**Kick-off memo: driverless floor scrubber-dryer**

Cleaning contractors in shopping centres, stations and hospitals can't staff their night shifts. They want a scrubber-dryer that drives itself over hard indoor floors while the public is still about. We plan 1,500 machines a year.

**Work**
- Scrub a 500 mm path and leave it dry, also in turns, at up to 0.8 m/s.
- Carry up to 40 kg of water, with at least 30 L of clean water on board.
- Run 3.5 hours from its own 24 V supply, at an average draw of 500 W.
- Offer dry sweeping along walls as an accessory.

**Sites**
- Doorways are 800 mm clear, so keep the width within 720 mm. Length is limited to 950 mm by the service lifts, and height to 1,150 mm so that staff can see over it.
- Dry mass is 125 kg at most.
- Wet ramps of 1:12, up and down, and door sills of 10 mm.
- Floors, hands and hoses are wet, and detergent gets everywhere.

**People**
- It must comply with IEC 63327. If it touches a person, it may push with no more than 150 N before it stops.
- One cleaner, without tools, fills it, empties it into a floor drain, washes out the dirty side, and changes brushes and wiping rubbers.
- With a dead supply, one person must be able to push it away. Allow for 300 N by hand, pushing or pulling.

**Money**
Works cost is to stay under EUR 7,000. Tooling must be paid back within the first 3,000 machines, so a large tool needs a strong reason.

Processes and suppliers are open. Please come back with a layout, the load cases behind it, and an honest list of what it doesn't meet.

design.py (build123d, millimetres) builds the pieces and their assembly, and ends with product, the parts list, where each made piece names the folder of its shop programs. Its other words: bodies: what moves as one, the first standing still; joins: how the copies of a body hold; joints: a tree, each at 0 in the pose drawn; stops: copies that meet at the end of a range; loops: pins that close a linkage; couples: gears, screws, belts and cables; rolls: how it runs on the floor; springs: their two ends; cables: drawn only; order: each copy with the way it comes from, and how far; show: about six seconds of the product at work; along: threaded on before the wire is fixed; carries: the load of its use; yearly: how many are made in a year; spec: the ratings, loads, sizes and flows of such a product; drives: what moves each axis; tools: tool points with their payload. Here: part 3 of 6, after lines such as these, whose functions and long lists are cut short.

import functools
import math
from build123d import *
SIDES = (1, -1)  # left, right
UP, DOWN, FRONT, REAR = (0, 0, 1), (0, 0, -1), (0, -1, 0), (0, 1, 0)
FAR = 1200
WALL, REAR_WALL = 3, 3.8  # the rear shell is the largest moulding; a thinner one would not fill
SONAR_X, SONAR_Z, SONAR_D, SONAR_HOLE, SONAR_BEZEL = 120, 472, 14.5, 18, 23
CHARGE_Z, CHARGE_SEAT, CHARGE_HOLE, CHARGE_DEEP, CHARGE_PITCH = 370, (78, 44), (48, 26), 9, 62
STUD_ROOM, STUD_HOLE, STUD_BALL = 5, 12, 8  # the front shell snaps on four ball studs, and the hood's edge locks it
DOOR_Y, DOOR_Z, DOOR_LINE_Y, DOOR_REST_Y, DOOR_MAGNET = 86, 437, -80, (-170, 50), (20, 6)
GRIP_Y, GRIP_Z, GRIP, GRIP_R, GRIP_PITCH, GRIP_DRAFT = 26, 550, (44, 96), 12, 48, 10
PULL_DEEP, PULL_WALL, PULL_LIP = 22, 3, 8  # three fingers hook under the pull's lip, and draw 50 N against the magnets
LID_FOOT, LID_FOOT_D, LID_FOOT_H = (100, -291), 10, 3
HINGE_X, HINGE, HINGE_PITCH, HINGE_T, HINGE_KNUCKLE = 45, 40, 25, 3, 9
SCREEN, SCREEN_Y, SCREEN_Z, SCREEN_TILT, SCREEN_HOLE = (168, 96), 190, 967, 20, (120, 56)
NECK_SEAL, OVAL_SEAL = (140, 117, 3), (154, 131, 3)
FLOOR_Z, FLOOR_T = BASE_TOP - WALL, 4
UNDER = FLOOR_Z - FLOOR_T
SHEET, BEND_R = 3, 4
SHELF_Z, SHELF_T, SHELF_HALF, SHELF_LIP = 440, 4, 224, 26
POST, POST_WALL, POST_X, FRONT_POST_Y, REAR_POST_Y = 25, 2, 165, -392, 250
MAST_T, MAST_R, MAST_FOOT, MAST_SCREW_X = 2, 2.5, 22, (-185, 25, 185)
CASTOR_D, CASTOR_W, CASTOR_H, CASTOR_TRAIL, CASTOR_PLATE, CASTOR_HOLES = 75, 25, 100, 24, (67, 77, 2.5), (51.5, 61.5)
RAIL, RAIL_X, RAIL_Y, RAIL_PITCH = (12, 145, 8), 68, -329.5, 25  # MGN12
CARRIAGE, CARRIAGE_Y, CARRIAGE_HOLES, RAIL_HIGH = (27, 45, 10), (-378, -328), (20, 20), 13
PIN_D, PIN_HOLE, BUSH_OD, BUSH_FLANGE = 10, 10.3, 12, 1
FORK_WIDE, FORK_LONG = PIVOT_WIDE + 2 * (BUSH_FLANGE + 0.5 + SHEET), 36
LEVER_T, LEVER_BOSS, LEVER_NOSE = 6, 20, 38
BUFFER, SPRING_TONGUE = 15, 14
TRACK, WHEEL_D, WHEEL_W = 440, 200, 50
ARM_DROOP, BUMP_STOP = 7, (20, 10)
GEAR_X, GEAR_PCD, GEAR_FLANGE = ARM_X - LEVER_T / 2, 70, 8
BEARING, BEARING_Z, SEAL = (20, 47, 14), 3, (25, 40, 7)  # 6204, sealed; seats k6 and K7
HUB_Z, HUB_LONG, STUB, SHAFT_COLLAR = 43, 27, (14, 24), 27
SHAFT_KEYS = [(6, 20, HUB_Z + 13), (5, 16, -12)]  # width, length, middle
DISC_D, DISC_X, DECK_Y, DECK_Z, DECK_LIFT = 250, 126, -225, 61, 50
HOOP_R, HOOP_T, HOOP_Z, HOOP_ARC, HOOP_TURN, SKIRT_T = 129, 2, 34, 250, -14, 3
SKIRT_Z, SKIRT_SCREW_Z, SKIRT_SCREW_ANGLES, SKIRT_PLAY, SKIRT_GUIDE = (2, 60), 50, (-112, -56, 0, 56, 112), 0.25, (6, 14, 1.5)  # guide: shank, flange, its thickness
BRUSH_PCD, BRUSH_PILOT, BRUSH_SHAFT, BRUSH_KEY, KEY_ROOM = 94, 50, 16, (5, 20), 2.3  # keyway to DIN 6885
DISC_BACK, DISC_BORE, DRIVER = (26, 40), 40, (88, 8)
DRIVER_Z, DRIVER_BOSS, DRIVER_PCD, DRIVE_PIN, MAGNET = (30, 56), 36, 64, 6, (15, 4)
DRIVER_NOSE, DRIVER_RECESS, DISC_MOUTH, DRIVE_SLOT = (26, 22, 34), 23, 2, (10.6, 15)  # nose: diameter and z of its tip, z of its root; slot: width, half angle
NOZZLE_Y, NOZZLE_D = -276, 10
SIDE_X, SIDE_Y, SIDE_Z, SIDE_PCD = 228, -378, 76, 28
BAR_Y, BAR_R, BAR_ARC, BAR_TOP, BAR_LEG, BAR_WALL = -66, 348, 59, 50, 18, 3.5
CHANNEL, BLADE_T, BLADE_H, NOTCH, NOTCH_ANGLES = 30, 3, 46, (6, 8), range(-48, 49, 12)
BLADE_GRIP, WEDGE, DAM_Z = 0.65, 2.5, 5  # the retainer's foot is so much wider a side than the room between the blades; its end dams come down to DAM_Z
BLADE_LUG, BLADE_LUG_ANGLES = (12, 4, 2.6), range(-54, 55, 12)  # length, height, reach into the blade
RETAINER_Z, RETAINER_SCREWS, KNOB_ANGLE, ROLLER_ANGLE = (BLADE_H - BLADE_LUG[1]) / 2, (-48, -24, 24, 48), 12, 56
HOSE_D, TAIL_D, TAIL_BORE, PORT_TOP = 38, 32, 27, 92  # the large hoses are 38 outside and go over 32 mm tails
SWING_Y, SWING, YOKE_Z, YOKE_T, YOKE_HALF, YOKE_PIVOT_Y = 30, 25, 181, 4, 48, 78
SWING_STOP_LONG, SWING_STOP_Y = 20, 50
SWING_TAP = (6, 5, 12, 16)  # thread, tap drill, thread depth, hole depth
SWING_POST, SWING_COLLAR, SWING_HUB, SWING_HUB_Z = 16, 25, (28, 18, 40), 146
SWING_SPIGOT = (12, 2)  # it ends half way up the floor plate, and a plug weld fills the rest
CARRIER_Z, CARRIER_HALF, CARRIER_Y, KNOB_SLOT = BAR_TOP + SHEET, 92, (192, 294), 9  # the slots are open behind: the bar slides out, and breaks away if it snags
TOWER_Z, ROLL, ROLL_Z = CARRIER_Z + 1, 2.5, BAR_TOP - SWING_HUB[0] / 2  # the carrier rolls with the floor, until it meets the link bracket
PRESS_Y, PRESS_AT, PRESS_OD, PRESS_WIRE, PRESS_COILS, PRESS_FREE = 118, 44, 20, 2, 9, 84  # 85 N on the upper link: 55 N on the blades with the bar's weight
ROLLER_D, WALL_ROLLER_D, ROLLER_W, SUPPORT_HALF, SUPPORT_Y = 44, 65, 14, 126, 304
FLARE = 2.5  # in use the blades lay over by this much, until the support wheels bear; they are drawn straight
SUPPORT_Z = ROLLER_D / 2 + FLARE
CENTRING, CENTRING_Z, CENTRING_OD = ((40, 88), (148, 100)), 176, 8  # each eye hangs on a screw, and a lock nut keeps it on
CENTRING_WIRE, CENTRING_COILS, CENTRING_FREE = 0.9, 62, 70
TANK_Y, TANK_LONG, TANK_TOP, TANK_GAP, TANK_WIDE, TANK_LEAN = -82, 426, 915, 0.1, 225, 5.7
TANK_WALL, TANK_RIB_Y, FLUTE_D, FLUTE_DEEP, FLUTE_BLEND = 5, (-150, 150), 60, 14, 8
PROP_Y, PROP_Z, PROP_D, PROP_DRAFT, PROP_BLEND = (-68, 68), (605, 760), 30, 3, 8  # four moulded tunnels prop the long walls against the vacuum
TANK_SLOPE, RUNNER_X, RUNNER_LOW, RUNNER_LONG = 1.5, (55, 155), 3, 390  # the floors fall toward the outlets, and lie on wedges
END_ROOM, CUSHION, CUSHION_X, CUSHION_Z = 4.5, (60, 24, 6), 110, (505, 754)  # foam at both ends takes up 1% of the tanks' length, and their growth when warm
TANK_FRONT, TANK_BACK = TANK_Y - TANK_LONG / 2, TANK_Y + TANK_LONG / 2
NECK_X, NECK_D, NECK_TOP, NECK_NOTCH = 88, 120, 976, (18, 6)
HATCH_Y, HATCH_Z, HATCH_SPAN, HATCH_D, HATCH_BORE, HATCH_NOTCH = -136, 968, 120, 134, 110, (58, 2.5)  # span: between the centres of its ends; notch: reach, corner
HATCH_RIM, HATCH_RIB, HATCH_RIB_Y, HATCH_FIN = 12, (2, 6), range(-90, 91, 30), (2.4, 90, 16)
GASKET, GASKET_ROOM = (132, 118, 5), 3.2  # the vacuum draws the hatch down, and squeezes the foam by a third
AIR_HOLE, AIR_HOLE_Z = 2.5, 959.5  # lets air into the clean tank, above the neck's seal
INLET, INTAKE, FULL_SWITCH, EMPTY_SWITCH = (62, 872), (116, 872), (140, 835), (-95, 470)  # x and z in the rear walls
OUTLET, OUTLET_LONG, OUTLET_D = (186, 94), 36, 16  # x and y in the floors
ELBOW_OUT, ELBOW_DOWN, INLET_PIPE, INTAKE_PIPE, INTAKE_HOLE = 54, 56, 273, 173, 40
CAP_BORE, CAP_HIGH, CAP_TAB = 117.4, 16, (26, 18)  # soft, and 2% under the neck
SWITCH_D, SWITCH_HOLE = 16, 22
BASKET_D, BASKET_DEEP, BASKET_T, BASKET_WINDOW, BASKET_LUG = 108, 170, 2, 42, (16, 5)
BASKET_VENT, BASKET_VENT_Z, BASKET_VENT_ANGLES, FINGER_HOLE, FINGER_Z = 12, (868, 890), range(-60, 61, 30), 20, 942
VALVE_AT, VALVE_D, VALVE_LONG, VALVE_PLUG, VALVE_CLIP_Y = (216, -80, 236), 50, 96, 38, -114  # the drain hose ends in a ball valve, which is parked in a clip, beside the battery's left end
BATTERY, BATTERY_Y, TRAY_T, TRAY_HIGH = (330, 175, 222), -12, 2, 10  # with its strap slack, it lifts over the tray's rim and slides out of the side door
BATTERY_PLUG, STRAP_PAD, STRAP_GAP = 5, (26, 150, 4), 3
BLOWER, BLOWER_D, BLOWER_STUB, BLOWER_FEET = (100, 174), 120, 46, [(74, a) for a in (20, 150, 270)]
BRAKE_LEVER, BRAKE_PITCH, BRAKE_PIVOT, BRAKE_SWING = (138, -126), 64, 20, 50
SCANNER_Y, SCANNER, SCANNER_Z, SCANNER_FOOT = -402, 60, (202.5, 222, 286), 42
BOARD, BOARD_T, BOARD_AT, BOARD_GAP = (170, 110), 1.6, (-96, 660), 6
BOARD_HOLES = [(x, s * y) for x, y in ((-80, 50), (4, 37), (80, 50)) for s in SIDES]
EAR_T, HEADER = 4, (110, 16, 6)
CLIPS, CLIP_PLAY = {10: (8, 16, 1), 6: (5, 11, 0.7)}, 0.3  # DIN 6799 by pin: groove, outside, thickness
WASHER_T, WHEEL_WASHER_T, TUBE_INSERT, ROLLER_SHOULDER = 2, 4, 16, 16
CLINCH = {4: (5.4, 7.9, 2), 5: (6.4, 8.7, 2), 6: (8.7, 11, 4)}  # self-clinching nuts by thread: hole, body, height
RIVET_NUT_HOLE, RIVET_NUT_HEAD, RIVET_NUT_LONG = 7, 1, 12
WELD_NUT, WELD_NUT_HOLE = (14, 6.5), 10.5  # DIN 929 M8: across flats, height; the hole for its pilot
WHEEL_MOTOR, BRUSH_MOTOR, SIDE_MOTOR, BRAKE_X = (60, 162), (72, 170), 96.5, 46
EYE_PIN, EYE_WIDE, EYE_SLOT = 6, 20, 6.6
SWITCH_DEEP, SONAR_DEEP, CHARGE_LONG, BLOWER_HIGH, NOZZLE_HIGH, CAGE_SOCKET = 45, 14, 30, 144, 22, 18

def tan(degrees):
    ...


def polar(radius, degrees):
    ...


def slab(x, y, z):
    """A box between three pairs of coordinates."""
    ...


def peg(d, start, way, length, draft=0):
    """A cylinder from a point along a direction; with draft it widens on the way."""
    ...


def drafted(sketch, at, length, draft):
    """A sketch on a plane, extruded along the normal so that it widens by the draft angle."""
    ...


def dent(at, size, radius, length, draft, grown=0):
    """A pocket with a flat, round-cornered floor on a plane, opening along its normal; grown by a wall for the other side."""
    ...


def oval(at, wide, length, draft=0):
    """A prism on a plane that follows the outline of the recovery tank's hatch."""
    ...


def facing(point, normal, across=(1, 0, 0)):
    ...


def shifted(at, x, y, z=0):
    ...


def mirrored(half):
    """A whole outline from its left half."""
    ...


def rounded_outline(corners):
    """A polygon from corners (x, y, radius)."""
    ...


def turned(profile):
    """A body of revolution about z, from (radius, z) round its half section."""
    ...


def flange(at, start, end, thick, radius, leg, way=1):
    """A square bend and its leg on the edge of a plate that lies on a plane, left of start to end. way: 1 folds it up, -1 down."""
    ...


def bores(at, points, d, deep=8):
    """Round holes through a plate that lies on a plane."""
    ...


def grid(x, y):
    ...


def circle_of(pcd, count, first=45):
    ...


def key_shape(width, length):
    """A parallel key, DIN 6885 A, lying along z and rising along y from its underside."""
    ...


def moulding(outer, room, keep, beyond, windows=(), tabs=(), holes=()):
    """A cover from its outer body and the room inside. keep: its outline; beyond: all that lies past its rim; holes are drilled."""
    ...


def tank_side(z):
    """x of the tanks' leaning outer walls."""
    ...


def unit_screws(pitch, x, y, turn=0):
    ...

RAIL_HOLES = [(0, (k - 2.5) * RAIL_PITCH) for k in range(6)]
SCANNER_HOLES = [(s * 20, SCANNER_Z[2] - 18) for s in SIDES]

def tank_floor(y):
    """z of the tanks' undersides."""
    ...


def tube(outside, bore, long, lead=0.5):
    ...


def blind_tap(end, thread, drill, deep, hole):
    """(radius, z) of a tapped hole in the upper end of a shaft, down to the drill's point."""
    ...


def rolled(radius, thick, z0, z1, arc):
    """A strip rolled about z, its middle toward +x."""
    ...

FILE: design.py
# ---------------------------------------------------------------- squeegee
def make_swing_post():
    """Welded into the floor plate, or into the roll plate; z = 0 is its free end."""
    long, r = SWING_HUB[2] + 2 * BUSH_FLANGE + 0.2, SWING_POST / 2 - 0.02
    collar = UNDER - SWING_HUB_Z - SWING_HUB[2] - BUSH_FLANGE
    spigot, end = SWING_SPIGOT[0] / 2, -long - collar - SWING_SPIGOT[1]
    return turned([(0, end), (spigot, end), (spigot, -long - collar), (SWING_COLLAR / 2, -long - collar), (SWING_COLLAR / 2, -long), (r, -long), (r, -1), (r - 1, 0), *blind_tap(0, *SWING_TAP)])


def make_swing_hub():
    return tube(*SWING_HUB)


def make_swing_stop():
    """Welded edge on under the floor plate; the yoke's flank meets its end."""
    with BuildPart() as stop:
        with BuildSketch():
            Rectangle(SWING_STOP_LONG, UNDER - YOKE_Z)
        extrude(amount=LEVER_T)
    return stop.part


YOKE_TAPS = {4: [(s * CENTRING[0][0], CENTRING[0][1] - SWING_Y) for s in SIDES], 6: [(0, PRESS_Y - SWING_Y)]}


def make_yoke_plate():
    back = YOKE_PIVOT_Y - SWING_Y + FORK_LONG / 2 + 3
    with BuildPart() as plate:
        with BuildSketch():
            add(rounded_outline(mirrored([(24, -24, 18), (32, 22, 16), (YOKE_HALF, SWING_STOP_Y - 12, 6), (YOKE_HALF, back, 8), (20, back, 4), (12, PRESS_Y - SWING_Y + 12, 8)])))
            Circle(SWING_HUB[0] / 2 + 0.1, mode=Mode.SUBTRACT)
        extrude(amount=YOKE_T)
        for thread, points in YOKE_TAPS.items():
            add(bores(Plane.XY, points, thread), mode=Mode.SUBTRACT)
    return plate.part


CENTRING_FITTED = math.dist(*CENTRING) - 4


def make_centring_spring():
    return tube(CENTRING_OD, CENTRING_OD - 2 * CENTRING_WIRE, CENTRING_FITTED, 0)


def on_bar(angle, radius=BAR_R):
    """A point on the squeegee's arc, about the arc's centre."""
    return polar(radius, 90 - angle)


KNOBS = [on_bar(s * KNOB_ANGLE) for s in SIDES]
SUPPORT_X = SUPPORT_HALF + BEND_R + SHEET
SUPPORT_SCREWS = [(x, y + BAR_Y) for x, y in map(on_bar, RETAINER_SCREWS[1:3])]


def make_carrier():
    """A fork that sits on the squeegee under the two knobs."""
    (front, back), slots = CARRIER_Y, [(0, BAR_Y + BAR_R, HOSE_D + 4), *((x, y + BAR_Y, KNOB_SLOT) for x, y in KNOBS)]
    with BuildPart() as carrier:
        with BuildSketch():
            add(rounded_outline(mirrored([(FORK_WIDE / 2 - 2, front, 6), (FORK_WIDE / 2 + 4, front + 36, 20), (CARRIER_HALF, back - 40, 14), (CARRIER_HALF, back, 6)])))
            for x, y, wide in slots:
                with Locations((x, y + 20)):
                    SlotCenterToCenter(40, wide, rotation=90, mode=Mode.SUBTRACT)
        extrude(amount=SHEET)
    return carrier.part


def make_roll_plate():
    """Welded across the front of the link bracket, about the post on which the carrier rolls."""
    half, top = FORK_WIDE / 2, TOWER_Z + SHEET + 1 - ROLL_Z
    with BuildPart() as plate:
        with BuildSketch():
            add(rounded_outline(mirrored([(10, -14, 8), (half, top - 6, 3), (half, top, 0)])))
            Circle(SWING_SPIGOT[0] / 2 + 0.1, mode=Mode.SUBTRACT)
        extrude(amount=YOKE_T)
    return plate.part


def make_support_bracket():
    """It stays on the squeegee, under two of the retainer's screws; the support wheels are set in slots of its ears."""
    ear, inner, (x, y) = (SUPPORT_Y - 14, SUPPORT_Y + 12), CARRIER_HALF + 4, SUPPORT_SCREWS[1]
    with BuildPart() as bracket:
        with BuildSketch():
            add(rounded_outline(mirrored([(inner, SUPPORT_Y, 4), (inner, y + 2, 4), (x + 4, y - 20, 6), (x + 16, y + 6, 6), (SUPPORT_HALF - 6, ear[0] - 8, 4), (SUPPORT_HALF - 6, ear[0], 0),
                                          (SUPPORT_HALF, ear[0], 0), (SUPPORT_HALF, ear[1], 0)])))
        extrude(amount=SHEET)
        for s in SIDES:
            add(flange(Plane.XY, *[(s * SUPPORT_HALF, y) for y in ear[::s]], SHEET, BEND_R, BAR_TOP - BEND_R - ROLLER_D / 2 + 10, -1))
        add(bores(Plane.XY, SUPPORT_SCREWS, 5.5), mode=Mode.SUBTRACT)
        with BuildSketch(Plane.YZ):
            with Locations((SUPPORT_Y, SUPPORT_Z - BAR_TOP)):
                SlotCenterToCenter(2 * FLARE, 6.3, rotation=90)
        extrude(amount=SUPPORT_X + 1, both=True, mode=Mode.SUBTRACT)
    return bracket.part


def make_pressure_spring():
    return tube(PRESS_OD, PRESS_OD - 2 * PRESS_WIRE, PRESS_FITTED, 0)


def bar_body(half_wide, arc, z, long, way, first=None, draft=0.6):
    """An arc of the squeegee that widens by its draft, upward (way 1) or downward (-1)."""
    with BuildSketch() as plan:
        Circle(BAR_R + half_wide)
        Circle(BAR_R - half_wide, mode=Mode.SUBTRACT)
        ends = (-arc if first is None else first, arc)
        Polygon((0, 0), on_bar(ends[1], FAR), on_bar(sum(ends) / 2, FAR), on_bar(ends[0], FAR), align=None, mode=Mode.INTERSECT)
    return drafted(plan.sketch, Plane((0, 0, z), (way, 0, 0), (0, 0, way)), long, draft)


@functools.cache
def squeegee_frame_form():
    """A channel, open downward, with the hose port and the seats of the brass inserts."""
    roof, port = BAR_TOP - BAR_WALL, (*on_bar(0), PORT_TOP)
    seats = [(at, 9, 12) for at in KNOBS] + [(on_bar(s * ROLLER_ANGLE), 7, 10) for s in SIDES]
    with BuildPart() as outer:
        add(bar_body(CHANNEL / 2 + BLADE_T + BAR_WALL, BAR_ARC, BAR_TOP, BAR_TOP, -1))
        add(peg(TAIL_D - 0.5, port, (0, 0, -1), PORT_TOP - BAR_TOP + 1, 0.6))
    with BuildPart() as room:
        add(bar_body(CHANNEL / 2 + BLADE_T, BAR_ARC - 0.55, roof, BAR_TOP, -1))
        add([peg(d + 6, (*at, BAR_TOP - deep - 1), (0, 0, 1), deep, 1) for at, d, deep in seats], mode=Mode.SUBTRACT)
        add(peg(TAIL_BORE - 0.5, port, (0, 0, -1), PORT_TOP - roof + 1, 0.6))
    return dict(outer=outer.part, room=room.part, keep=None, beyond=slab((-FAR, FAR), (-FAR, FAR), (-100, BAR_LEG)),
                windows=[*(peg(d - 0.6, (*at, BAR_TOP), (0, 0, -1), deep + 1, -0.6) for at, d, deep in seats), *(peg(5.5, (*on_bar(a), roof), (0, 0, 1), BAR_WALL) for a in RETAINER_SCREWS)],
                holes=[(Plane((*at, BAR_TOP)), d, deep + 1) for at, d, deep in seats])


def make_squeegee_frame():
    return moulding(**squeegee_frame_form())


def make_retainer():
    """A ribbed wedge, narrow at its top. The screws draw it up with the blades on its lugs, and its foot squeezes them by an eighth against the frame."""
    roof, arc, bays, inside = BAR_TOP - BAR_WALL, BAR_ARC - 0.7, (5.5, 18, 30, 42, 52), CHANNEL / 2 - 3
    long, high, reach = BLADE_LUG
    with BuildPart() as room:
        for first, last in zip(bays, (*bays[1:], arc - 0.35)):
            for a, b in ((first + 0.2, last - 0.2), (-last + 0.2, -first - 0.2)):
                add(bar_body(inside, b, RETAINER_Z + 3, 30, 1, a))
        add([peg(11, (*on_bar(a), roof), (0, 0, -1), roof - RETAINER_Z, 1) for a in RETAINER_SCREWS], mode=Mode.SUBTRACT)
        for a in RETAINER_SCREWS:  # seats of the M5 inserts, cored down to the floor
            add(peg(6, (*on_bar(a), roof), (0, 0, -1), 8))
            add(peg(5.6, (*on_bar(a), roof - 8), (0, 0, -1), roof - 11 - RETAINER_Z, -0.6))
        add(bar_body(inside, bays[0] - 0.2, RETAINER_Z, 30, 1))  # throat under the port
    with BuildPart() as retainer:
        add(bar_body(CHANNEL / 2 + BLADE_GRIP, arc, RETAINER_Z, roof - RETAINER_Z, 1, draft=-WEDGE))
        add([dent(Plane((*on_bar(a), RETAINER_Z), (*polar(1, -a), 0), UP), (long, CHANNEL + 2 * reach), 1, high, -1) for a in BLADE_LUG_ANGLES])
        for a, b in ((arc - 0.5, arc - 0.1), (0.1 - arc, 0.5 - arc)):  # dams shut the tips, so that the air comes in by the notches
            add(bar_body(CHANNEL / 2 - 2, b, DAM_Z, RETAINER_Z - DAM_Z, 1, a))
        add(room.part, mode=Mode.SUBTRACT)
    return retainer.part


BLADE_ARC = 2 * (BAR_ARC - 0.7)
BLADE_SLOT = (BLADE_LUG[0] - 0.4, BLADE_LUG[1] - 0.2)  # the rubber grips the lugs


def blade(radius, notches=()):
    with BuildPart() as strip:
        add(rolled(radius, BLADE_T, 0, BLADE_H, BLADE_ARC))
        with Locations(*[Rot(0, 0, a) * Pos(radius, 0, BLADE_H / 2) for a in BLADE_LUG_ANGLES]):
            Box(4 * BLADE_T, *BLADE_SLOT, mode=Mode.SUBTRACT)
        for a in notches:
            with Locations(*[Rot(0, 0, a) * Pos(radius, 0, z) for z in (0, BLADE_H)]):
                Box(4 * BLADE_T, NOTCH[0], 2 * NOTCH[1], mode=Mode.SUBTRACT)
    return strip.part


def make_rear_blade():
    return blade(BAR_R + CHANNEL / 2)


def make_front_blade():
    """The notches let the water in; both edges have them."""
    return blade(BAR_R - CHANNEL / 2 - BLADE_T, NOTCH_ANGLES)


# ---------------------------------------------------------------- tanks
@functools.cache
def tank_body(inset):
    """Without its neck: the left tank about the middle of its length, as it stands; the right one is its mirror image."""
    top, off = TANK_TOP - inset, FLUTE_D / 2 - FLUTE_DEEP
    with BuildPart() as body:
        with BuildSketch(Plane.XZ):
            Polygon((TANK_GAP + inset, SHELF_Z), (tank_side(SHELF_Z) - inset, SHELF_Z), (tank_side(top) - inset, top), (TANK_GAP + inset, top), align=None)
        extrude(amount=TANK_LONG / 2 - inset, both=True)
        split(bisect_by=facing((0, 0, tank_floor(TANK_Y)), (0, tan(TANK_SLOPE), 1)).offset(inset))
        sides = [(TANK_GAP - off, 0), (tank_side(SHELF_Z) + off, -tan(TANK_LEAN))]
        fillet(body.edges().filter_by(lambda edge: abs(edge.tangent_at(0.5).Y) > 0.9), 16 - inset)
        fillet(body.faces().sort_by(Axis.Y)[0].edges() + body.faces().sort_by(Axis.Y)[-1].edges(), 15 - inset)
        for x, lean in sides:  # flutes stiffen the long walls
            for y in TANK_RIB_Y:
                way = Vector(lean, 0, 1).normalized()
                add(peg(FLUTE_D + 2 * inset, Vector(x, y, SHELF_Z) - way * 20, way, 520), mode=Mode.SUBTRACT)
        upright = body.edges().filter_by(GeomType.LINE).filter_by(lambda edge: edge.length > 300 and abs(edge.tangent_at(0.5).Z) > 0.9)
        fillet(upright.filter_by_position(Axis.Y, TANK_RIB_Y[0] - FLUTE_D / 2, TANK_RIB_Y[-1] + FLUTE_D / 2), FLUTE_BLEND - inset)
        add([peg(PROP_D + 2 * inset, (NECK_X, y, z), (s, 0, 0), TANK_WIDE, PROP_DRAFT) for y in PROP_Y for z in PROP_Z for s in SIDES], mode=Mode.SUBTRACT)
        mouths = body.edges().filter_by(lambda edge: edge.is_closed and abs(edge.arc_center.X - NECK_X) > 1)
        fillet(mouths, PROP_BLEND - inset)
    return body.part


def clean_body(inset, dome=0):
    top, r, root = TANK_TOP - inset, NECK_D / 2 - inset, 6 + inset
    with BuildPart() as body:
        add(tank_body(inset))
        with BuildSketch(Plane.XZ):
            with Locations((NECK_X, top - 1)):
                Rectangle(r, NECK_TOP + dome - top + 1, align=Align.MIN)
                Rectangle(NECK_D / 2 + 6, 7 + inset, align=Align.MIN)
            with Locations((NECK_X + NECK_D / 2 + 6, TANK_TOP + 6)):
                Circle(root, mode=Mode.SUBTRACT)
        revolve(axis=Axis((NECK_X, 0, 0), (0, 0, 1)))
        mirror(about=Plane.YZ, mode=Mode.REPLACE)
    return body.part


def recovery_body(inset):
    with BuildPart() as body:
        add(tank_body(inset))
        add(oval(Plane((NECK_X, HATCH_Y - TANK_Y, TANK_TOP - inset)), HATCH_D - 2 * inset, HATCH_Z - TANK_TOP))
        land, roof = body.faces().filter_by(Plane.XY).sort_by(Axis.Z)[::-1][:2]
        root = roof.inner_wires()[0].edges()
        fillet(land.edges(), 6 - inset)
        fillet(root, 4 + inset)
    return body.part


def rear_wall(x, z):
    return facing((x, TANK_BACK, z), REAR, (-1, 0, 0))


def tank_outlet(side):
    return facing((side * OUTLET[0], OUTLET[1], tank_floor(OUTLET[1])), (0, -tan(TANK_SLOPE), -1))


# Drilled holes, each on its face of the tank
CLEAN_HOLES = [(tank_outlet(-1), OUTLET_D), (rear_wall(*EMPTY_SWITCH), SWITCH_HOLE), (facing((-NECK_X - NECK_D / 2, TANK_Y, AIR_HOLE_Z), (-1, 0, 0), REAR), AIR_HOLE)]
DIRTY_HOLES = [(tank_outlet(1), TAIL_D), (rear_wall(*INLET), TAIL_D), (rear_wall(*INTAKE), INTAKE_HOLE), (rear_wall(*FULL_SWITCH), SWITCH_HOLE)]


TANK_SEAT = Location((0, TANK_Y, tank_floor(TANK_Y)), (-TANK_SLOPE, 0, 0))
ON_FLOOR = TANK_SEAT.inverse() * Pos(0, TANK_Y, 0)  # from a tank as it stands to its own frame, in which its underside is z = 0


def tank(outer, cuts, holes):
    with BuildPart() as shell:
        add(ON_FLOOR * outer)
        for cut in cuts:
            add(ON_FLOOR * cut, mode=Mode.SUBTRACT)
        add([TANK_SEAT.inverse() * peg(d, at.offset(1).origin, -at.z_dir, TANK_WALL + 1.2) for at, d in holes], mode=Mode.SUBTRACT)
    return shell.part


def make_clean_tank():
    """The notch at the back of the neck takes the basket's lug."""
    wide, deep = NECK_NOTCH
    return tank(clean_body(0), [clean_body(TANK_WALL, 1), slab((-NECK_X - wide / 2, -NECK_X + wide / 2), (0, NECK_D), (NECK_TOP - deep, NECK_TOP + 1))], CLEAN_HOLES)


def make_recovery_tank():
    """The notch in the side of the opening takes the basket's lug."""
    (reach, corner), at = HATCH_NOTCH, Plane((NECK_X, HATCH_Y - TANK_Y, HATCH_Z - TANK_WALL - 1))
    notch = dent(shifted(at, reach / 2, -HATCH_SPAN / 2), (reach, NECK_NOTCH[0]), corner, TANK_WALL + 2, 0)
    return tank(recovery_body(0), [recovery_body(TANK_WALL), oval(at, HATCH_BORE, TANK_WALL + 2), notch], DIRTY_HOLES)


def make_neck_seal():
    return tube(*NECK_SEAL, 0)


def oval_ring(outside, inside, thick):
    with BuildPart() as ring:
        with BuildSketch():
            SlotCenterToCenter(HATCH_SPAN, outside, rotation=90)
            SlotCenterToCenter(HATCH_SPAN, inside, rotation=90, mode=Mode.SUBTRACT)
        extrude(amount=thick)
    return ring.part


def make_oval_seal():
    return oval_ring(*OVAL_SEAL)


def make_hatch_gasket():
    return oval_ring(*GASKET)


@functools.cache
def hatch_form():
    """A loose cover with a rim that drops over the neck, ribs against the vacuum and a fin to lift it by; z = 0 is the underside of its top."""
    under, (thick, high) = Plane((0, 0, 0), (1, 0, 0), DOWN), HATCH_RIB
    with BuildPart() as outer:
        add(oval(under.offset(-WALL), HATCH_D + 1 + 2 * WALL, HATCH_RIM + WALL, 2))
        fillet(outer.edges().group_by(Axis.Z)[-1], WALL)
        for y in HATCH_RIB_Y:
            chord = math.sqrt((HATCH_D - 4) ** 2 - max(0, 2 * abs(y) - HATCH_SPAN) ** 2)
            add(dent(Plane((0, y, WALL)), (chord, thick), 0.8, high, -1))
        add(dent(Plane((0, 0, WALL)), HATCH_FIN[:2], 1, HATCH_FIN[2], -1))
    return dict(outer=outer.part, room=oval(under, HATCH_D + 1, HATCH_RIM, 2), keep=None, beyond=slab((-FAR, FAR), (-FAR, FAR), (-100, -HATCH_RIM)))


def make_hatch():
    return moulding(**hatch_form())


def make_tank_cushion():
    with BuildPart() as pad:
        with BuildSketch():
            RectangleRounded(*CUSHION[:2], 2)
        extrude(amount=CUSHION[2])
    return pad.part


@functools.cache
def tank_cap_form():
    """A soft cap that is stretched over the neck, with a tab to peel it off by; z = 0 is the underside of its top."""
    with BuildPart() as outer:
        add(peg(CAP_BORE + 2 * WALL, (0, 0, WALL), DOWN, CAP_HIGH + WALL, 0.6))
        fillet(outer.edges().group_by(Axis.Z)[-1], WALL)
        add(dent(Plane((0, -CAP_BORE / 2, -CAP_HIGH)), (CAP_TAB[0], 2 * (CAP_TAB[1] + WALL)), 8, WALL, -1))
    lead_in = turned([(0, 1.5 - CAP_HIGH), (CAP_BORE / 2, 1.5 - CAP_HIGH), (CAP_BORE / 2 + 1.6, -CAP_HIGH), (0, -CAP_HIGH)])
    return dict(outer=outer.part, room=peg(CAP_BORE, (0, 0, 0), DOWN, CAP_HIGH, 0.6).fuse(lead_in), keep=None, beyond=slab((-FAR, FAR), (-FAR, FAR), (-100, -CAP_HIGH)))


def make_tank_cap():
    return moulding(**tank_cap_form())

@functools.cache
def basket_form():
    """A flanged cup with a slotted floor that hangs in the neck; its lug turns its window to the inlet pipe. z = 0 is the underside of the flange."""
    floor, (wide, deep) = BASKET_T - BASKET_DEEP, BASKET_LUG
    toward_pipe = 180 + math.degrees(math.asin((NECK_X - INLET[0]) / (BASKET_D / 2)))

    def wall(angle, z):
        return facing((*polar(BASKET_D / 2, angle), z - HATCH_Z), (*polar(1, angle), 0), UP)

    with BuildPart() as outer:
        add([peg(CAP_BORE - 1, (0, 0, 0), UP, BASKET_T), peg(BASKET_D, (0, 0, 0), DOWN, BASKET_DEEP, -1)])
        add([dent(Plane((s * (wide - BASKET_T) / 2, BASKET_D / 2 + 0.5, 0), (1, 0, 0), DOWN), (BASKET_T, 5), 0.5, deep, -1) for s in SIDES])
    slots = [dent(Plane((x, 0, -BASKET_DEEP)), (3, 2 * math.sqrt(44**2 - x**2)), 1.4, BASKET_T, 0) for x in range(-36, 37, 8)]
    vents = [(wall(a, z), BASKET_VENT, 6) for a in BASKET_VENT_ANGLES for z in BASKET_VENT_Z]  # the air leaves above the water, away from the intake
    return dict(outer=outer.part, room=peg(BASKET_D - 2 * BASKET_T, (0, 0, BASKET_T), DOWN, BASKET_T - floor, -1), keep=None, beyond=slab((-FAR, FAR), (-FAR, FAR), (BASKET_T, 100)),
                windows=slots, holes=[(wall(toward_pipe, INLET[1]), BASKET_WINDOW, 14), *vents, *((wall(a, FINGER_Z), FINGER_HOLE, 6) for a in (0, 180))])


def make_basket():
    return moulding(**basket_form())


def make_control_board():
    with BuildPart() as board:
        with BuildSketch():
            RectangleRounded(*BOARD, 3)
            with Locations(*BOARD_HOLES):
                Circle(1.6, mode=Mode.SUBTRACT)
        extrude(amount=BOARD_T)
    return board.part


# ---------------------------------------------------------------- standard parts
def shank(d, long):
    return [(0, -long), (0.38 * d, -long), (d / 2, 0.12 * d - long), (d / 2, 0)]


def socket_head(body, flats, top):
    with BuildPart() as screw:
        add(body)
        with BuildSketch(Plane.XY.offset(top)):
            RegularPolygon(flats / 2, 6, major_radius=False)
        extrude(amount=-0.5 * flats, mode=Mode.SUBTRACT)
    return screw.part


def make_button_screw(d, long):
    """ISO 7380."""
    r, high, flats = {4: (3.8, 2.2, 2.5), 5: (4.75, 2.75, 3), 6: (5.25, 3.3, 4), 8: (7, 4.4, 5)}[d]
    with BuildPart() as screw:
        with BuildSketch(Plane.XZ):
            with BuildLine():
                Polyline((0.42 * r, high), (0, high), *shank(d, long), (r, 0), (r, 0.15 * high))
                ThreePointArc((r, 0.15 * high), (0.76 * r, 0.66 * high), (0.42 * r, high))
            make_face()
        revolve(axis=Axis.Z)
    return socket_head(screw.part, flats, high)


def make_cap_screw(d, long):
    """ISO 4762."""
    r, flats = {3: (2.75, 2.5), 4: (3.5, 3), 5: (4.25, 4), 6: (5, 5)}[d]
    return socket_head(turned([*shank(d, long), (r, 0), (r, 0.9 * d), (r - 0.1 * d, d), (0, d)]), flats, d)


def make_set_screw(d, long):
    """ISO 4026."""
    return socket_head(turned([*shank(d, long), (0, 0)]), d / 2, 0)


def hexagon(flats, z0, z1):
    with BuildPart() as prism:
        with BuildSketch(Plane.XY.offset(z0)):
            RegularPolygon(flats / 2, 6, major_radius=False)
        extrude(amount=z1 - z0)
    return prism.part


def united(bodies, hollows=()):
    with BuildPart() as unit:
        for body in bodies:
            add(body)
        for cut in hollows:
            add(cut, mode=Mode.SUBTRACT)
    return unit.part


def make_hex_bolt(long):
    """ISO 4017, M8."""
    return united([turned([*shank(8, long), (0, 0)]), hexagon(13, 0, 5.3)])


def make_lock_nut(d):
    """ISO 10511."""
    flats, body, high = {4: (7, 3.2, 5), 6: (10, 5.2, 7)}[d]
    return united([hexagon(flats, 0, body), peg(0.94 * flats, (0, 0, body), UP, high - body, -20)], [peg(d, (0, 0, 0), UP, high)])


def make_weld_nut():
    flats, high = WELD_NUT
    return united([hexagon(flats, 0, high), peg(WELD_NUT_HOLE - 0.1, (0, 0, 0), DOWN, 0.9)], [peg(8, (0, 0, high), DOWN, high + 0.9)])


def make_washer(bore, outside, thick=WASHER_T):
    return tube(outside, bore, thick, 0)


def make_skirt_guide():
    """A flanged spacer; z = 0 is the end of its shank."""
    (shank_d, flange_d, thick), long = SKIRT_GUIDE, SKIRT_T + 2 * SKIRT_PLAY
    return turned([(2.1, 0), (shank_d / 2, 0), (shank_d / 2, long), (flange_d / 2, long), (flange_d / 2, long + thick), (2.1, long + thick)])


def make_thumb_screw():
    """DIN 464, M5 x 20; its knurl is left off."""
    return turned([*shank(5, 20), (5, 0), (5, 7.5), (9.5, 7.5), (10, 8), (10, 11), (9.5, 11.5), (0, 11.5)])


def make_grommet(bore, hole):
    r, lip = hole / 2, 1.5
    return turned([(bore / 2, -lip), (r + 0.5, -lip), (r + 1.2, 0), (r, 0), (r, SHELF_T), (r + 2, SHELF_T), (r + 1.5, SHELF_T + lip), (bore / 2, SHELF_T + lip)])


def make_edge_guard(slot):
    """A U of soft strip round the edge of a slot in the floor plate."""
    with BuildPart() as guard:
        for z, high, grown in ((-1, 1, 2), (0, FLOOR_T, 0), (FLOOR_T, 1, 5)):
            with BuildSketch(Plane.XY.offset(z)):
                SlotOverall(slot[0] + grown, slot[1] + grown)
                SlotOverall(slot[0] - 4, slot[1] - 4, mode=Mode.SUBTRACT)
            extrude(amount=high)
    return guard.part


def make_clinch_nut(d):
    hole, body, high = CLINCH[d]
    return turned([(d / 2, -0.9), (hole / 2, -0.9), (hole / 2, 0), (body / 2, 0), (body / 2, high), (d / 2, high)])


def make_stud():
    return turned([(0, 0), (2, 0), (2, 11.5), (1.55, 12), (0, 12)])


def make_rivet_nut():
    """M5. Once set, its neck folds to a collar behind the wall; it is drawn as sold."""
    r, low = RIVET_NUT_HOLE / 2, -RIVET_NUT_LONG
    return turned([(2.5, low), (r - 0.4, low), (r, low + 0.4), (r, 0), (5, 0), (5, RIVET_NUT_HEAD), (2.8, RIVET_NUT_HEAD), (2.8, low + 5.5), (2.5, low + 5.5)])


def make_insert(d, long):
    return turned([(d / 2, 0), (d / 2, -long), (d / 2 + 0.5, -long), (d / 2 + 0.5, 0)])


def make_standoff():
    return tube(4.2, 3, MAST_T + BOARD_GAP, 0)


def make_clevis_pin(d, grip):
    """A headed pin with a groove for an E-clip behind its grip."""
    groove, _, thick = CLIPS[d]
    r, near, far = d / 2 - 0.03, -grip - CLIP_PLAY, -grip - CLIP_PLAY - thick - 0.05
    return turned([(0, far - 3), (r - 0.8, far - 3), (r, far - 2), (r, far), (groove / 2, far), (groove / 2, near), (r, near), (r, 0), (0.7 * d, 0), (0.7 * d, 2), (0.7 * d - 0.5, 2.5), (0, 2.5)])


def make_clip(d):
    """DIN 6799."""
    groove, outside, thick = CLIPS[d]
    return united([tube(outside, groove, thick, 0)], [slab((0, outside), (-0.4 * groove, 0.4 * groove), (0, thick))])


def make_bush(bore, long):
    r, low = bore / 2, BUSH_FLANGE - long
    return turned([(r, low), (r + 0.5, low), (r + 1, low + 0.8), (r + 1, 0), (r + 4, 0), (r + 4, BUSH_FLANGE), (r + 0.3, BUSH_FLANGE), (r, BUSH_FLANGE - 0.3)])


def make_magnet():
    return peg(MAGNET[0], (0, 0, 0), UP, MAGNET[1])


def make_lid_foot():
    return peg(LID_FOOT_D, (0, 0, 0), DOWN, LID_FOOT_H, -15)


def make_buffer():
    """A rubber bobbin with a stud below and a tapped hole above."""
    return united([peg(BUFFER, (0, 0, 0), UP, BUFFER), peg(4, (0, 0, 0), DOWN, FLOOR_T)], [peg(4, (0, 0, BUFFER), DOWN, 5)])


def make_bump_stop():
    """Rubber between two steel faces, with a stud below."""
    return united([peg(BUMP_STOP[0], (0, 0, 0), UP, BUMP_STOP[1]), peg(6, (0, 0, 0), DOWN, FLOOR_T)])


def make_ball_stud():
    """M5; z = 0 is the seat of its hexagon."""
    r, collar = STUD_BALL / 2, STUD_ROOM - 2
    return united([turned([*shank(5, 7), (2.5, collar + 6), (r, collar + 7.5), (r, collar + 9.5), (r - 2, collar + 12), (0, collar + 12)]), hexagon(10, 0, collar)])


def make_stud_grommet():
    """z = 0 is the face of the post."""
    r = STUD_HOLE / 2
    return turned([(3.4, 2), (r + 2, 2), (r + 2, 0), (r, 0), (r, -POST_WALL), (r + 0.9, -POST_WALL), (r - 0.6, -4), (2.4, -4), (2.4, 0)])


def make_door_magnet():
    return tube(DOOR_MAGNET[0], 4, DOOR_MAGNET[1], 0)


def make_rail():
    """z = 0 is its seat."""
    wide, long, high = RAIL
    grooves = [slab((s * (wide / 2 - 1), s * wide), (-long, long), (4.5, 6.5)) for s in SIDES]
    return united([slab((-wide / 2, wide / 2), (-long / 2, long / 2), (0, high))], [*grooves, *bores(Plane.XY, RAIL_HOLES, 3.5), *(peg(6, (x, y, high), DOWN, 4.5) for x, y in RAIL_HOLES)])


def make_carriage():
    """z = 0 is the seat of its rail."""
    (wide, long, high), half = CARRIAGE, RAIL[0] / 2 + 0.05
    way = united([slab((-half, half), (-long, long), (0, RAIL[2] + 0.1))], [slab((s * (half - 0.9), s * wide), (-long, long), (4.55, 6.45)) for s in SIDES])
    return united([slab((-wide / 2, wide / 2), (-long / 2, long / 2), (RAIL_HIGH - high, RAIL_HIGH))], [way, *(peg(3, (x, y, RAIL_HIGH), DOWN, 4.5) for x, y in grid(*CARRIAGE_HOLES))])


def make_tube_insert():
    bore = POST - 2 * POST_WALL
    return united([dent(Plane.XY.offset(-TUBE_INSERT), (bore, bore), 1.5, TUBE_INSERT, 0)], [peg(8, (0, 0, 0), DOWN, TUBE_INSERT)])


def make_inner_ring():
    return tube(28.6, BEARING[0], BEARING[2], 0)


def make_outer_ring():
    return tube(BEARING[1], 28.8, BEARING[2], 0.3)


def make_shaft_seal():
    r, outer, wide = SEAL[0] / 2, SEAL[1] / 2, SEAL[2]
    return turned([(r + 1.5, 0), (outer - 0.5, 0), (outer, 0.7), (outer, wide - 0.7), (outer - 0.5, wide), (outer - 2, wide), (outer - 2, 2), (r + 2.2, 2), (r + 2.2, 6.5), (r + 1.5, 6.5), (r, 5), (r + 1.5, 2)])


def make_key(index):
    return key_shape(*SHAFT_KEYS[index][:2])


def make_shoulder_screw():
    """ISO 7379, 8 x 16, M6; z = 0 is the end of the shoulder."""
    top = ROLLER_SHOULDER + 5.5
    return socket_head(turned([*shank(6, 11), (3.98, 0), (3.98, ROLLER_SHOULDER), (6.5, ROLLER_SHOULDER), (6.5, top - 0.5), (6, top), (0, top)]), 4, top)


def make_roller(d):
    r, low, high = d / 2, (ROLLER_SHOULDER - ROLLER_W) / 2, (ROLLER_SHOULDER + ROLLER_W) / 2
    return turned([(4.05, 0.2), (7, 0.2), (7, low), (r - 2, low), (r, low + 2), (r, high - 2), (r - 2, high), (7, high), (7, ROLLER_SHOULDER - 0.2), (4.05, ROLLER_SHOULDER - 0.2)])


def make_star_knob():
    """DIN 6336, 40, M8 x 16."""
    with BuildPart() as knob:
        with BuildSketch(Plane.XY.offset(13)) as star:
            Circle(20)
            with PolarLocations(22.4, 7):
                Circle(6, mode=Mode.SUBTRACT)
            fillet(star.vertices(), 2.4)
        extrude(amount=13)
        add(turned([*shank(8, 16), (7, 0), (7, 13), (0, 13)]))
    return knob.part


# ---------------------------------------------------------------- bought units
def make_castor_plate():
    """z = 0 is its seat; the wheel trails toward +y."""
    thick = CASTOR_PLATE[2]
    return united([dent(Plane.XY.offset(-thick), CASTOR_PLATE[:2], 6, thick, 0),
                   turned([(0, -thick), (23, -thick), (18, -6.5), (5, -6.5), (5, -14.2), (7.4, -14.2), (5, -16.6), (0, -16.6)])], bores(Plane.XY, grid(*CASTOR_HOLES), 8.2))


CASTOR_AXLE = (0, CASTOR_TRAIL, CASTOR_D / 2 - CASTOR_H)


def make_castor_fork():
    crown, inside, thick = -11.5, CASTOR_W + 7, CASTOR_PLATE[2]
    with BuildPart() as bracket:
        with BuildSketch(Plane.XZ):
            with Locations((0, crown - CASTOR_H)):
                RectangleRounded(inside + 2 * thick, 2 * CASTOR_H, 2.5 * thick)
                RectangleRounded(inside, 2 * (CASTOR_H - thick), 1.5 * thick, mode=Mode.SUBTRACT)
        extrude(amount=CASTOR_D, both=True)
        with BuildSketch(Plane.YZ):
            _, y, z = CASTOR_AXLE
            add(rounded_outline([(-25, crown, 0), (-25, crown - 9, 0), (y - 4, z - 11, 8), (y + 13, z - 11, 9), (25, crown, 0)]))
        extrude(amount=CASTOR_D, both=True, mode=Mode.INTERSECT)
        add(peg(50, (0, 0, crown), UP, 4.5, -24))
        add(peg(10.2, (0, 0, 0), DOWN, 20), mode=Mode.SUBTRACT)
        add(peg(8, Vector(CASTOR_AXLE) - Vector(inside / 2 + 8, 0, 0), (1, 0, 0), inside + 16))
        add([peg(14, Vector(CASTOR_AXLE) + Vector(s * (inside / 2 + thick), 0, 0), (s, 0, 0), 5) for s in SIDES])
    return bracket.part


def make_castor_wheel():
    r, w = CASTOR_D / 2, CASTOR_W / 2
    half = [(4.1, w + 3.3), (9, w + 3.3), (9, 5), (r - 12, 5), (r - 10, w), (r - 3, w), (r, w - 3)]
    return turned(half + [(x, -z) for x, z in reversed(half)])


def make_wheel_gearmotor():
    """Brake, with the stop of its release cable, and encoder at the back, motor, planetary stages, and a flange whose pilot ring holds the wheel bearings."""
    r, long = WHEEL_MOTOR[0] / 2, WHEEL_MOTOR[1]
    body = turned([(0, -long), (r - 5, -long), (r - 3, 2 - long), (r - 3, 40 - long), (r - 1, 40 - long), (r - 1, -62), (r, -62), (r, 0), (BEARING[1] / 2 - 0.05, 0), (BEARING[1] / 2 - 0.05, BEARING_Z),
                   (20, BEARING_Z), (20, 0), (12.7, 0), (12.7, -STUB[1] - 2.4), (0, -STUB[1] - 2.4)])
    plate = dent(Plane.XY.offset(-GEAR_FLANGE), (64, 64), 6, GEAR_FLANGE, 0).cut(peg(40, (0, 0, 0), DOWN, GEAR_FLANGE))
    return united([body, plate, slab((-9, 9), (0, r + 6), (-112, -92)), peg(10, (0, 0, BRAKE_X - GEAR_X), REAR, r + 6)], bores(Plane.XY.offset(-GEAR_FLANGE), circle_of(GEAR_PCD, 4), 5.5, 10))


def make_wheel_output():
    """The gearmotor's hollow, keyed output."""
    long, half = STUB[1] + 2, SHAFT_KEYS[1][0] / 2
    return united([peg(25, (0, 0, 0), DOWN, long)], [peg(STUB[0], (0, 0, 0), DOWN, long), slab((-half, half), (0, STUB[0] / 2 + KEY_ROOM), (-long, 0))])


def make_drive_wheel():
    """Solid grey rubber on a dished, keyed aluminium centre."""
    r, near, far, end, half = WHEEL_D / 2, (TRACK - WHEEL_W) / 2 - GEAR_X, (TRACK + WHEEL_W) / 2 - GEAR_X, HUB_Z + HUB_LONG, SHAFT_KEYS[0][0] / 2
    with BuildPart() as wheel:
        add(turned([(BEARING[0] / 2 + 0.01, HUB_Z), (22, HUB_Z), (24, HUB_Z + 9), (r - 26, HUB_Z + 9), (r - 22, near), (r, near), (r, far), (r - 22, far), (r - 26, HUB_Z + 16), (24, HUB_Z + 16),
                    (22, end), (BEARING[0] / 2 + 0.01, end)]))
        fillet(wheel.edges().filter_by(GeomType.CIRCLE).group_by(SortBy.RADIUS)[-1], 6)
        add(slab((-half, half), (0, BEARING[0] / 2 + 2.8), (HUB_Z, end)), mode=Mode.SUBTRACT)
    return wheel.part


def make_brush_gearmotor():
    """It stands on the deck, its shaft downward."""
    r, long = BRUSH_MOTOR[0] / 2, BRUSH_MOTOR[1]
    body = turned([(10.2, -SHEET), (BRUSH_PILOT / 2, -SHEET), (BRUSH_PILOT / 2, 0), (r, 0), (r, 58), (r - 2, 58), (r - 2, long - 4), (r - 6, long), (0, long), (0, 0), (10.2, 0)])
    return united([body, dent(Plane.XY, (80, 80), 6, GEAR_FLANGE, 0), slab((-9, 9), (-18, 0), (long, long + 10))],
                  [*bores(Plane.XY, circle_of(BRUSH_PCD, 4), 6.6, 10), peg(20.4, (0, 0, 0), UP, 30.2)])


def make_brush_shaft():
    """With its key, and a tapped end."""
    low, high = (z - DECK_Z for z in DRIVER_Z)
    r = BRUSH_SHAFT / 2 - 0.01
    return united([turned([(3, low + 0.5), (r - 0.5, low + 0.5), (r, low + 1), (r, high), (10, high), (10, 30), (0, 30), (0, low + 14), (3, low + 14)]),
                   key_shape(*BRUSH_KEY).moved(Rot(0, 0, -90) * Pos(0, BRUSH_SHAFT / 2 - 3, (low + high) / 2))])


def make_disc_brush():
    """Steel plates between its three drive slots hold it on the magnets. The water runs into a trough and falls through a ring of holes, inside the bristles."""
    (low, top), r, (wide, half), ring = DISC_BACK, DISC_D / 2, DRIVE_SLOT, 2 * (DECK_Y - NOZZLE_Y)
    with BuildPart() as disc:
        add(turned([(DISC_BORE / 2, low), (60, low), (56, 0), (r, 0), (r - 8, low), (r - 5, low), (r - 5, top - 4), (r - 9, top), (DISC_BORE / 2 + DISC_MOUTH, top), (DISC_BORE / 2, top - DISC_MOUTH)]))
        with BuildSketch(Plane.XY.offset(top)):
            with PolarLocations(0, 3):
                SlotArc(Edge.make_circle(DRIVER_PCD / 2, start_angle=-half, end_angle=half), wide)
        extrude(amount=-10, mode=Mode.SUBTRACT)
        add([tube(ring + 12, ring - 12, 6, 0).moved(Pos(0, 0, top - 6)), *(peg(9, (x, y, top), DOWN, top - low) for x, y in circle_of(ring, 12))], mode=Mode.SUBTRACT)
    return disc.part


def make_nozzle():
    return united([peg(NOZZLE_D, (0, 0, 0), DOWN, 8), hexagon(14, 0, 6), peg(8, (0, 0, 6), UP, NOZZLE_HIGH - 6)], [peg(4, (0, 0, -8), UP, 40)])


def make_side_gearmotor():
    """z = 0 is its front face; the shaft points to +z."""
    return united([turned([(0, -SIDE_MOTOR), (17.9, -SIDE_MOTOR), (17.9, -39.5), (18, -39.5), (18, 0), (11, 0), (11, 2.5), (4.1, 2.5), (4.1, -10.2), (0, -10.2)])],
                  [peg(3, (x, y, 0), DOWN, 7) for x, y in circle_of(SIDE_PCD, 4)])


def make_side_shaft():
    return united([peg(7.98, (0, 0, -10), UP, 30)], [slab((3, 5), (-5, 5), (5, 20))])


def slotted_eye(reach):
    """The slot and the pin hole in an actuator's end."""
    return [slab((-EYE_SLOT / 2, EYE_SLOT / 2), (-20, 20), reach), peg(EYE_PIN + 0.1, (-20, 0, 0), (1, 0, 0), 40)]


def make_actuator():
    """It hangs from its rear eye, the pin along x and the motor toward -y."""
    half = EYE_WIDE / 2
    return united([slab((-half, half), (-9, 9), (-14, 9)), dent(Plane((0, -19, -44)), (44, 82), 18, 30, 0), peg(33, (0, 0, -44), DOWN, 101), peg(36, (0, 0, -145), DOWN, 15),
                   peg(38, (0, -38, -44), DOWN, 76)], [*slotted_eye((-14, 9)), peg(EYE_WIDE + 0.2, (0, 0, -30), DOWN, 135)])


def make_actuator_rod():
    return united([peg(EYE_WIDE, (0, 0, -9), UP, 154)], slotted_eye((-9, 14)))


def hinge_leaf(side, knuckles):
    """About the hinge's pin: a leaf toward one side, and its knuckles between these x."""
    r = HINGE_KNUCKLE / 2
    plate = united([dent(Plane((0, side * HINGE / 4, -r)), (HINGE, HINGE / 2), 3, HINGE_T, 0)],
                   [slab((-HINGE, HINGE), (-r - 0.3, r + 0.3), (-r, r)), *bores(Plane.XY.offset(-r), [(s * HINGE_PITCH / 2, side * HINGE_PITCH / 2) for s in SIDES], 4.4)])
    return [plate, *(peg(HINGE_KNUCKLE, (a, 0, 0), (1, 0, 0), b - a) for a, b in knuckles), *(slab((a, b), (0, side * (r + 1)), (-r, HINGE_T - r)) for a, b in knuckles)]


def make_hinge_base():
    """Its two lugs stop the lid upright."""
    knuckles = [(-17, -7.2), (7.2, 17)]
    return united([*hinge_leaf(1, knuckles), peg(4, (-17, 0, 0), (1, 0, 0), 34), *(slab(x, (HINGE_T - HINGE_KNUCKLE / 2, 2), (0, 6.4)) for x in knuckles)])


def make_hinge_flap():
    return united(hinge_leaf(-1, [(-7, 7)]), [peg(4.06, (-17, 0, 0), (1, 0, 0), 34)])


def panel_body(collar):
    """A 22 mm control: its collar on z = 0, the threaded barrel and the contacts behind."""
    return [peg(29.5, (0, 0, 0), UP, collar), peg(22, (0, 0, 0), DOWN, 16), slab((-7.5, 7.5), (-7.5, 7.5), (-SWITCH_DEEP, -16))]


def make_stop_body():
    return united(panel_body(11), [peg(18.2, (0, 0, 11), DOWN, 14)])


def make_stop_head():
    with BuildPart() as head:
        add(turned([(0, 2), (9, 2), (9, 16), (13, 16), (13, 22), (20, 25), (20, 35), (0, 35)]))
        fillet(head.edges().group_by(Axis.Z)[-1], 6)
    return head.part


def make_key_switch():
    return united([*panel_body(9), dent(facing((-1.2, 0, 17), (1, 0, 0), REAR), (22, 18), 7, 2.4, 0)])


def make_panel_nut():
    return tube(29, 22, 6, 0)


def make_screen():
    return united([dent(Plane.XY, SCREEN, 6, 5, 0), dent(Plane.XY.offset(-12), (SCREEN_HOLE[0] - 8, SCREEN_HOLE[1] - 14), 4, 12, 0)])


def make_sonar():
    """Its collar and a barb hold it in the sleeve; z = 0 is the cover's face."""
    r = SONAR_D / 2
    return turned([(0, -SONAR_DEEP), (5, -SONAR_DEEP), (r, 3 - SONAR_DEEP), (r, -8), (r + 0.5, -6), (r, -6), (r, 1.2), (r + 1.2, 1.2), (r + 1.2, 2), (r, 2), (r, 1.6), (0, 1.6)])


def make_sonar_sleeve():
    bore, r = SONAR_D / 2 - 0.25, SONAR_HOLE / 2 + 0.1
    return turned([(bore, 1.2), (SONAR_BEZEL / 2 - 1, 1.2), (SONAR_BEZEL / 2, 0), (r, 0), (r, -WALL), (r + 0.9, -WALL), (r - 0.5, -6), (bore, -6)])


def make_scanner():
    """Hung head down, so that its beam leaves through the slot; z = 0 is the floor."""
    low, neck, top = SCANNER_Z
    return united([peg(SCANNER - 10, (0, 0, low), UP, neck - low), dent(Plane.XY.offset(neck), (SCANNER, SCANNER), 5, top - neck, 0)],
                  [peg(4, (x, SCANNER / 2, z), FRONT, 7) for x, z in SCANNER_HOLES])


def make_door_pull():
    """A cup that lines the door's pocket, with a lip over its rear side."""
    size, draft = (GRIP[0] - 1, GRIP[1] - 1), GRIP_DRAFT - 1
    room = dent(Plane.XY.offset(PULL_WALL), [v - PULL_WALL for v in size], GRIP_R - 2, PULL_DEEP, draft).cut(slab((PULL_LIP, FAR), (-FAR, FAR), (PULL_DEEP - PULL_WALL, FAR)))
    return united([dent(Plane.XY, size, GRIP_R - 0.5, PULL_DEEP, draft)], [room, *bores(Plane.XY, unit_screws(GRIP_PITCH, 0, 0, 90), 4.5)])


def make_charge_socket():
    long, wide = CHARGE_HOLE
    return united([dent(Plane.XY, (CHARGE_SEAT[0] - 4, CHARGE_SEAT[1] - 4), 7, EAR_T, 0), dent(Plane.XY.offset(-CHARGE_LONG), (long - 1, wide - 1), 3, CHARGE_LONG, 0)],
                  [*bores(Plane.XY, unit_screws(CHARGE_PITCH, 0, 0), 4.5), *(dent(Plane((s * 10, 0, -16)), (16, 16), 2, 20, 0) for s in SIDES)])


def make_battery():
    """On two skids, with its socket in front, by the door."""
    long, wide, high = BATTERY
    return united([dent(Plane.XY.offset(3), (long, wide), 10, high - 3, 0), *(slab((s * 60, s * (long / 2 - 8)), (8 - wide / 2, wide / 2 - 8), (0, 3)) for s in SIDES),
                   slab((92, 148), (-wide / 2 - BATTERY_PLUG, -wide / 2), (150, 176))])


def make_blower():
    """The inlet is on top; the exhaust leaves downward through a foam-lined stub."""
    r = BLOWER_D / 2
    stub = BLOWER_STUB / 2
    body = turned([(stub - 3, -20), (stub, -20), (stub, 0), (r, 0), (r, 50), (r - 8, 54), (r - 8, 72), (r, 76), (r, 104), (26, 118), (TAIL_D / 2, 118), (TAIL_D / 2, BLOWER_HIGH),
                   (TAIL_BORE / 2, BLOWER_HIGH), (TAIL_BORE / 2, 100), (stub - 3, 90)])
    feet = [polar(*foot) for foot in BLOWER_FEET]
    ears = [dent(Plane((0.9 * x, 0.9 * y, 0), (x, y, 0), UP), (30, 16), 7, EAR_T, 0) for x, y in feet]
    return united([body, *ears], bores(Plane.XY, feet, 4.5))


def make_drain_valve():
    """Its bore lies along y, the hose tail toward +y."""
    half = VALVE_LONG / 2
    return united([peg(VALVE_D, (0, half, 0), FRONT, VALVE_LONG), peg(TAIL_D, (0, half, 0), REAR, OUTLET_LONG), peg(VALVE_PLUG + 8, (0, 0, -VALVE_D / 2), UP, VALVE_D + 4)],
                  [peg(TAIL_BORE, (0, -half, 0), REAR, VALVE_LONG + OUTLET_LONG), peg(VALVE_PLUG + 0.06, (0, 0, -20), UP, 40), peg(12.06, (0, 0, 0), UP, VALVE_D)])


def make_drain_handle():
    top = VALVE_D / 2 + 4.1
    return united([peg(VALVE_PLUG, (0, 0, -19.97), UP, 39.94), peg(12, (0, 0, 0), UP, top), peg(24, (0, 0, top), UP, 6), dent(Plane((0, 0, top + 6)), (72, 14), 6, 14, 0)],
                  [peg(TAIL_BORE, (-VALVE_D, 0, 0), (1, 0, 0), 2 * VALVE_D)])


def make_valve_clip():
    """A springy pipe clip; z = 0 is the floor plate."""
    r, z = VALVE_D / 2, VALVE_AT[2] - FLOOR_Z
    return united([peg(VALVE_D + 5, (0, 8, z), FRONT, 16), slab((-12, 12), (-8, 8), (0, z))],
                  [peg(VALVE_D, (0, 8, z), FRONT, 16), slab((0.6 - r, r - 0.6), (-8, 8), (z, z + VALVE_D)), slab((-VALVE_D, VALVE_D), (-8, 8), (z + 12, z + VALVE_D)),
                   peg(4.5, (0, 0, 0), UP, z), peg(9, (0, 0, EAR_T), UP, z)])


def make_brake_base():
    """The lever turns in its slot, about y; the two release cables leave toward -x."""
    return united([dent(Plane.XY, (48, 28), 3, BRAKE_PIVOT + 9, 0), dent(Plane.XY, (BRAKE_PITCH + 14, 16), 7, EAR_T, 0)],
                  [slab((-24, 8), (-4.1, 4.1), (BRAKE_PIVOT - 10, 40)), peg(6.06, (0, -14, BRAKE_PIVOT), REAR, 28), *bores(Plane.XY, unit_screws(BRAKE_PITCH, 0, 0), 4.5)])


def make_brake_lever():
    """About its pin."""
    return united([peg(16, (0, -4, 0), REAR, 8), slab((-8, 8), (-4, 4), (0, 60)), peg(6, (0, -14, 0), REAR, 28), peg(18, (0, 0, 60), UP, 56)])


def cased(size, pitch, more=(), less=()):
    """A cased unit with two fixing ears."""
    return united([dent(Plane.XY, size[:2], 3, size[2], 0), dent(Plane.XY, (pitch + 14, min(16, size[1])), 6, EAR_T, 0), *more], [*bores(Plane.XY, unit_screws(pitch, 0, 0), 4.5), *less])


def lenses(high, d, pitch):
    return [peg(d, (x, y, high), DOWN, 1) for x, y in unit_screws(pitch, 0, 0)]
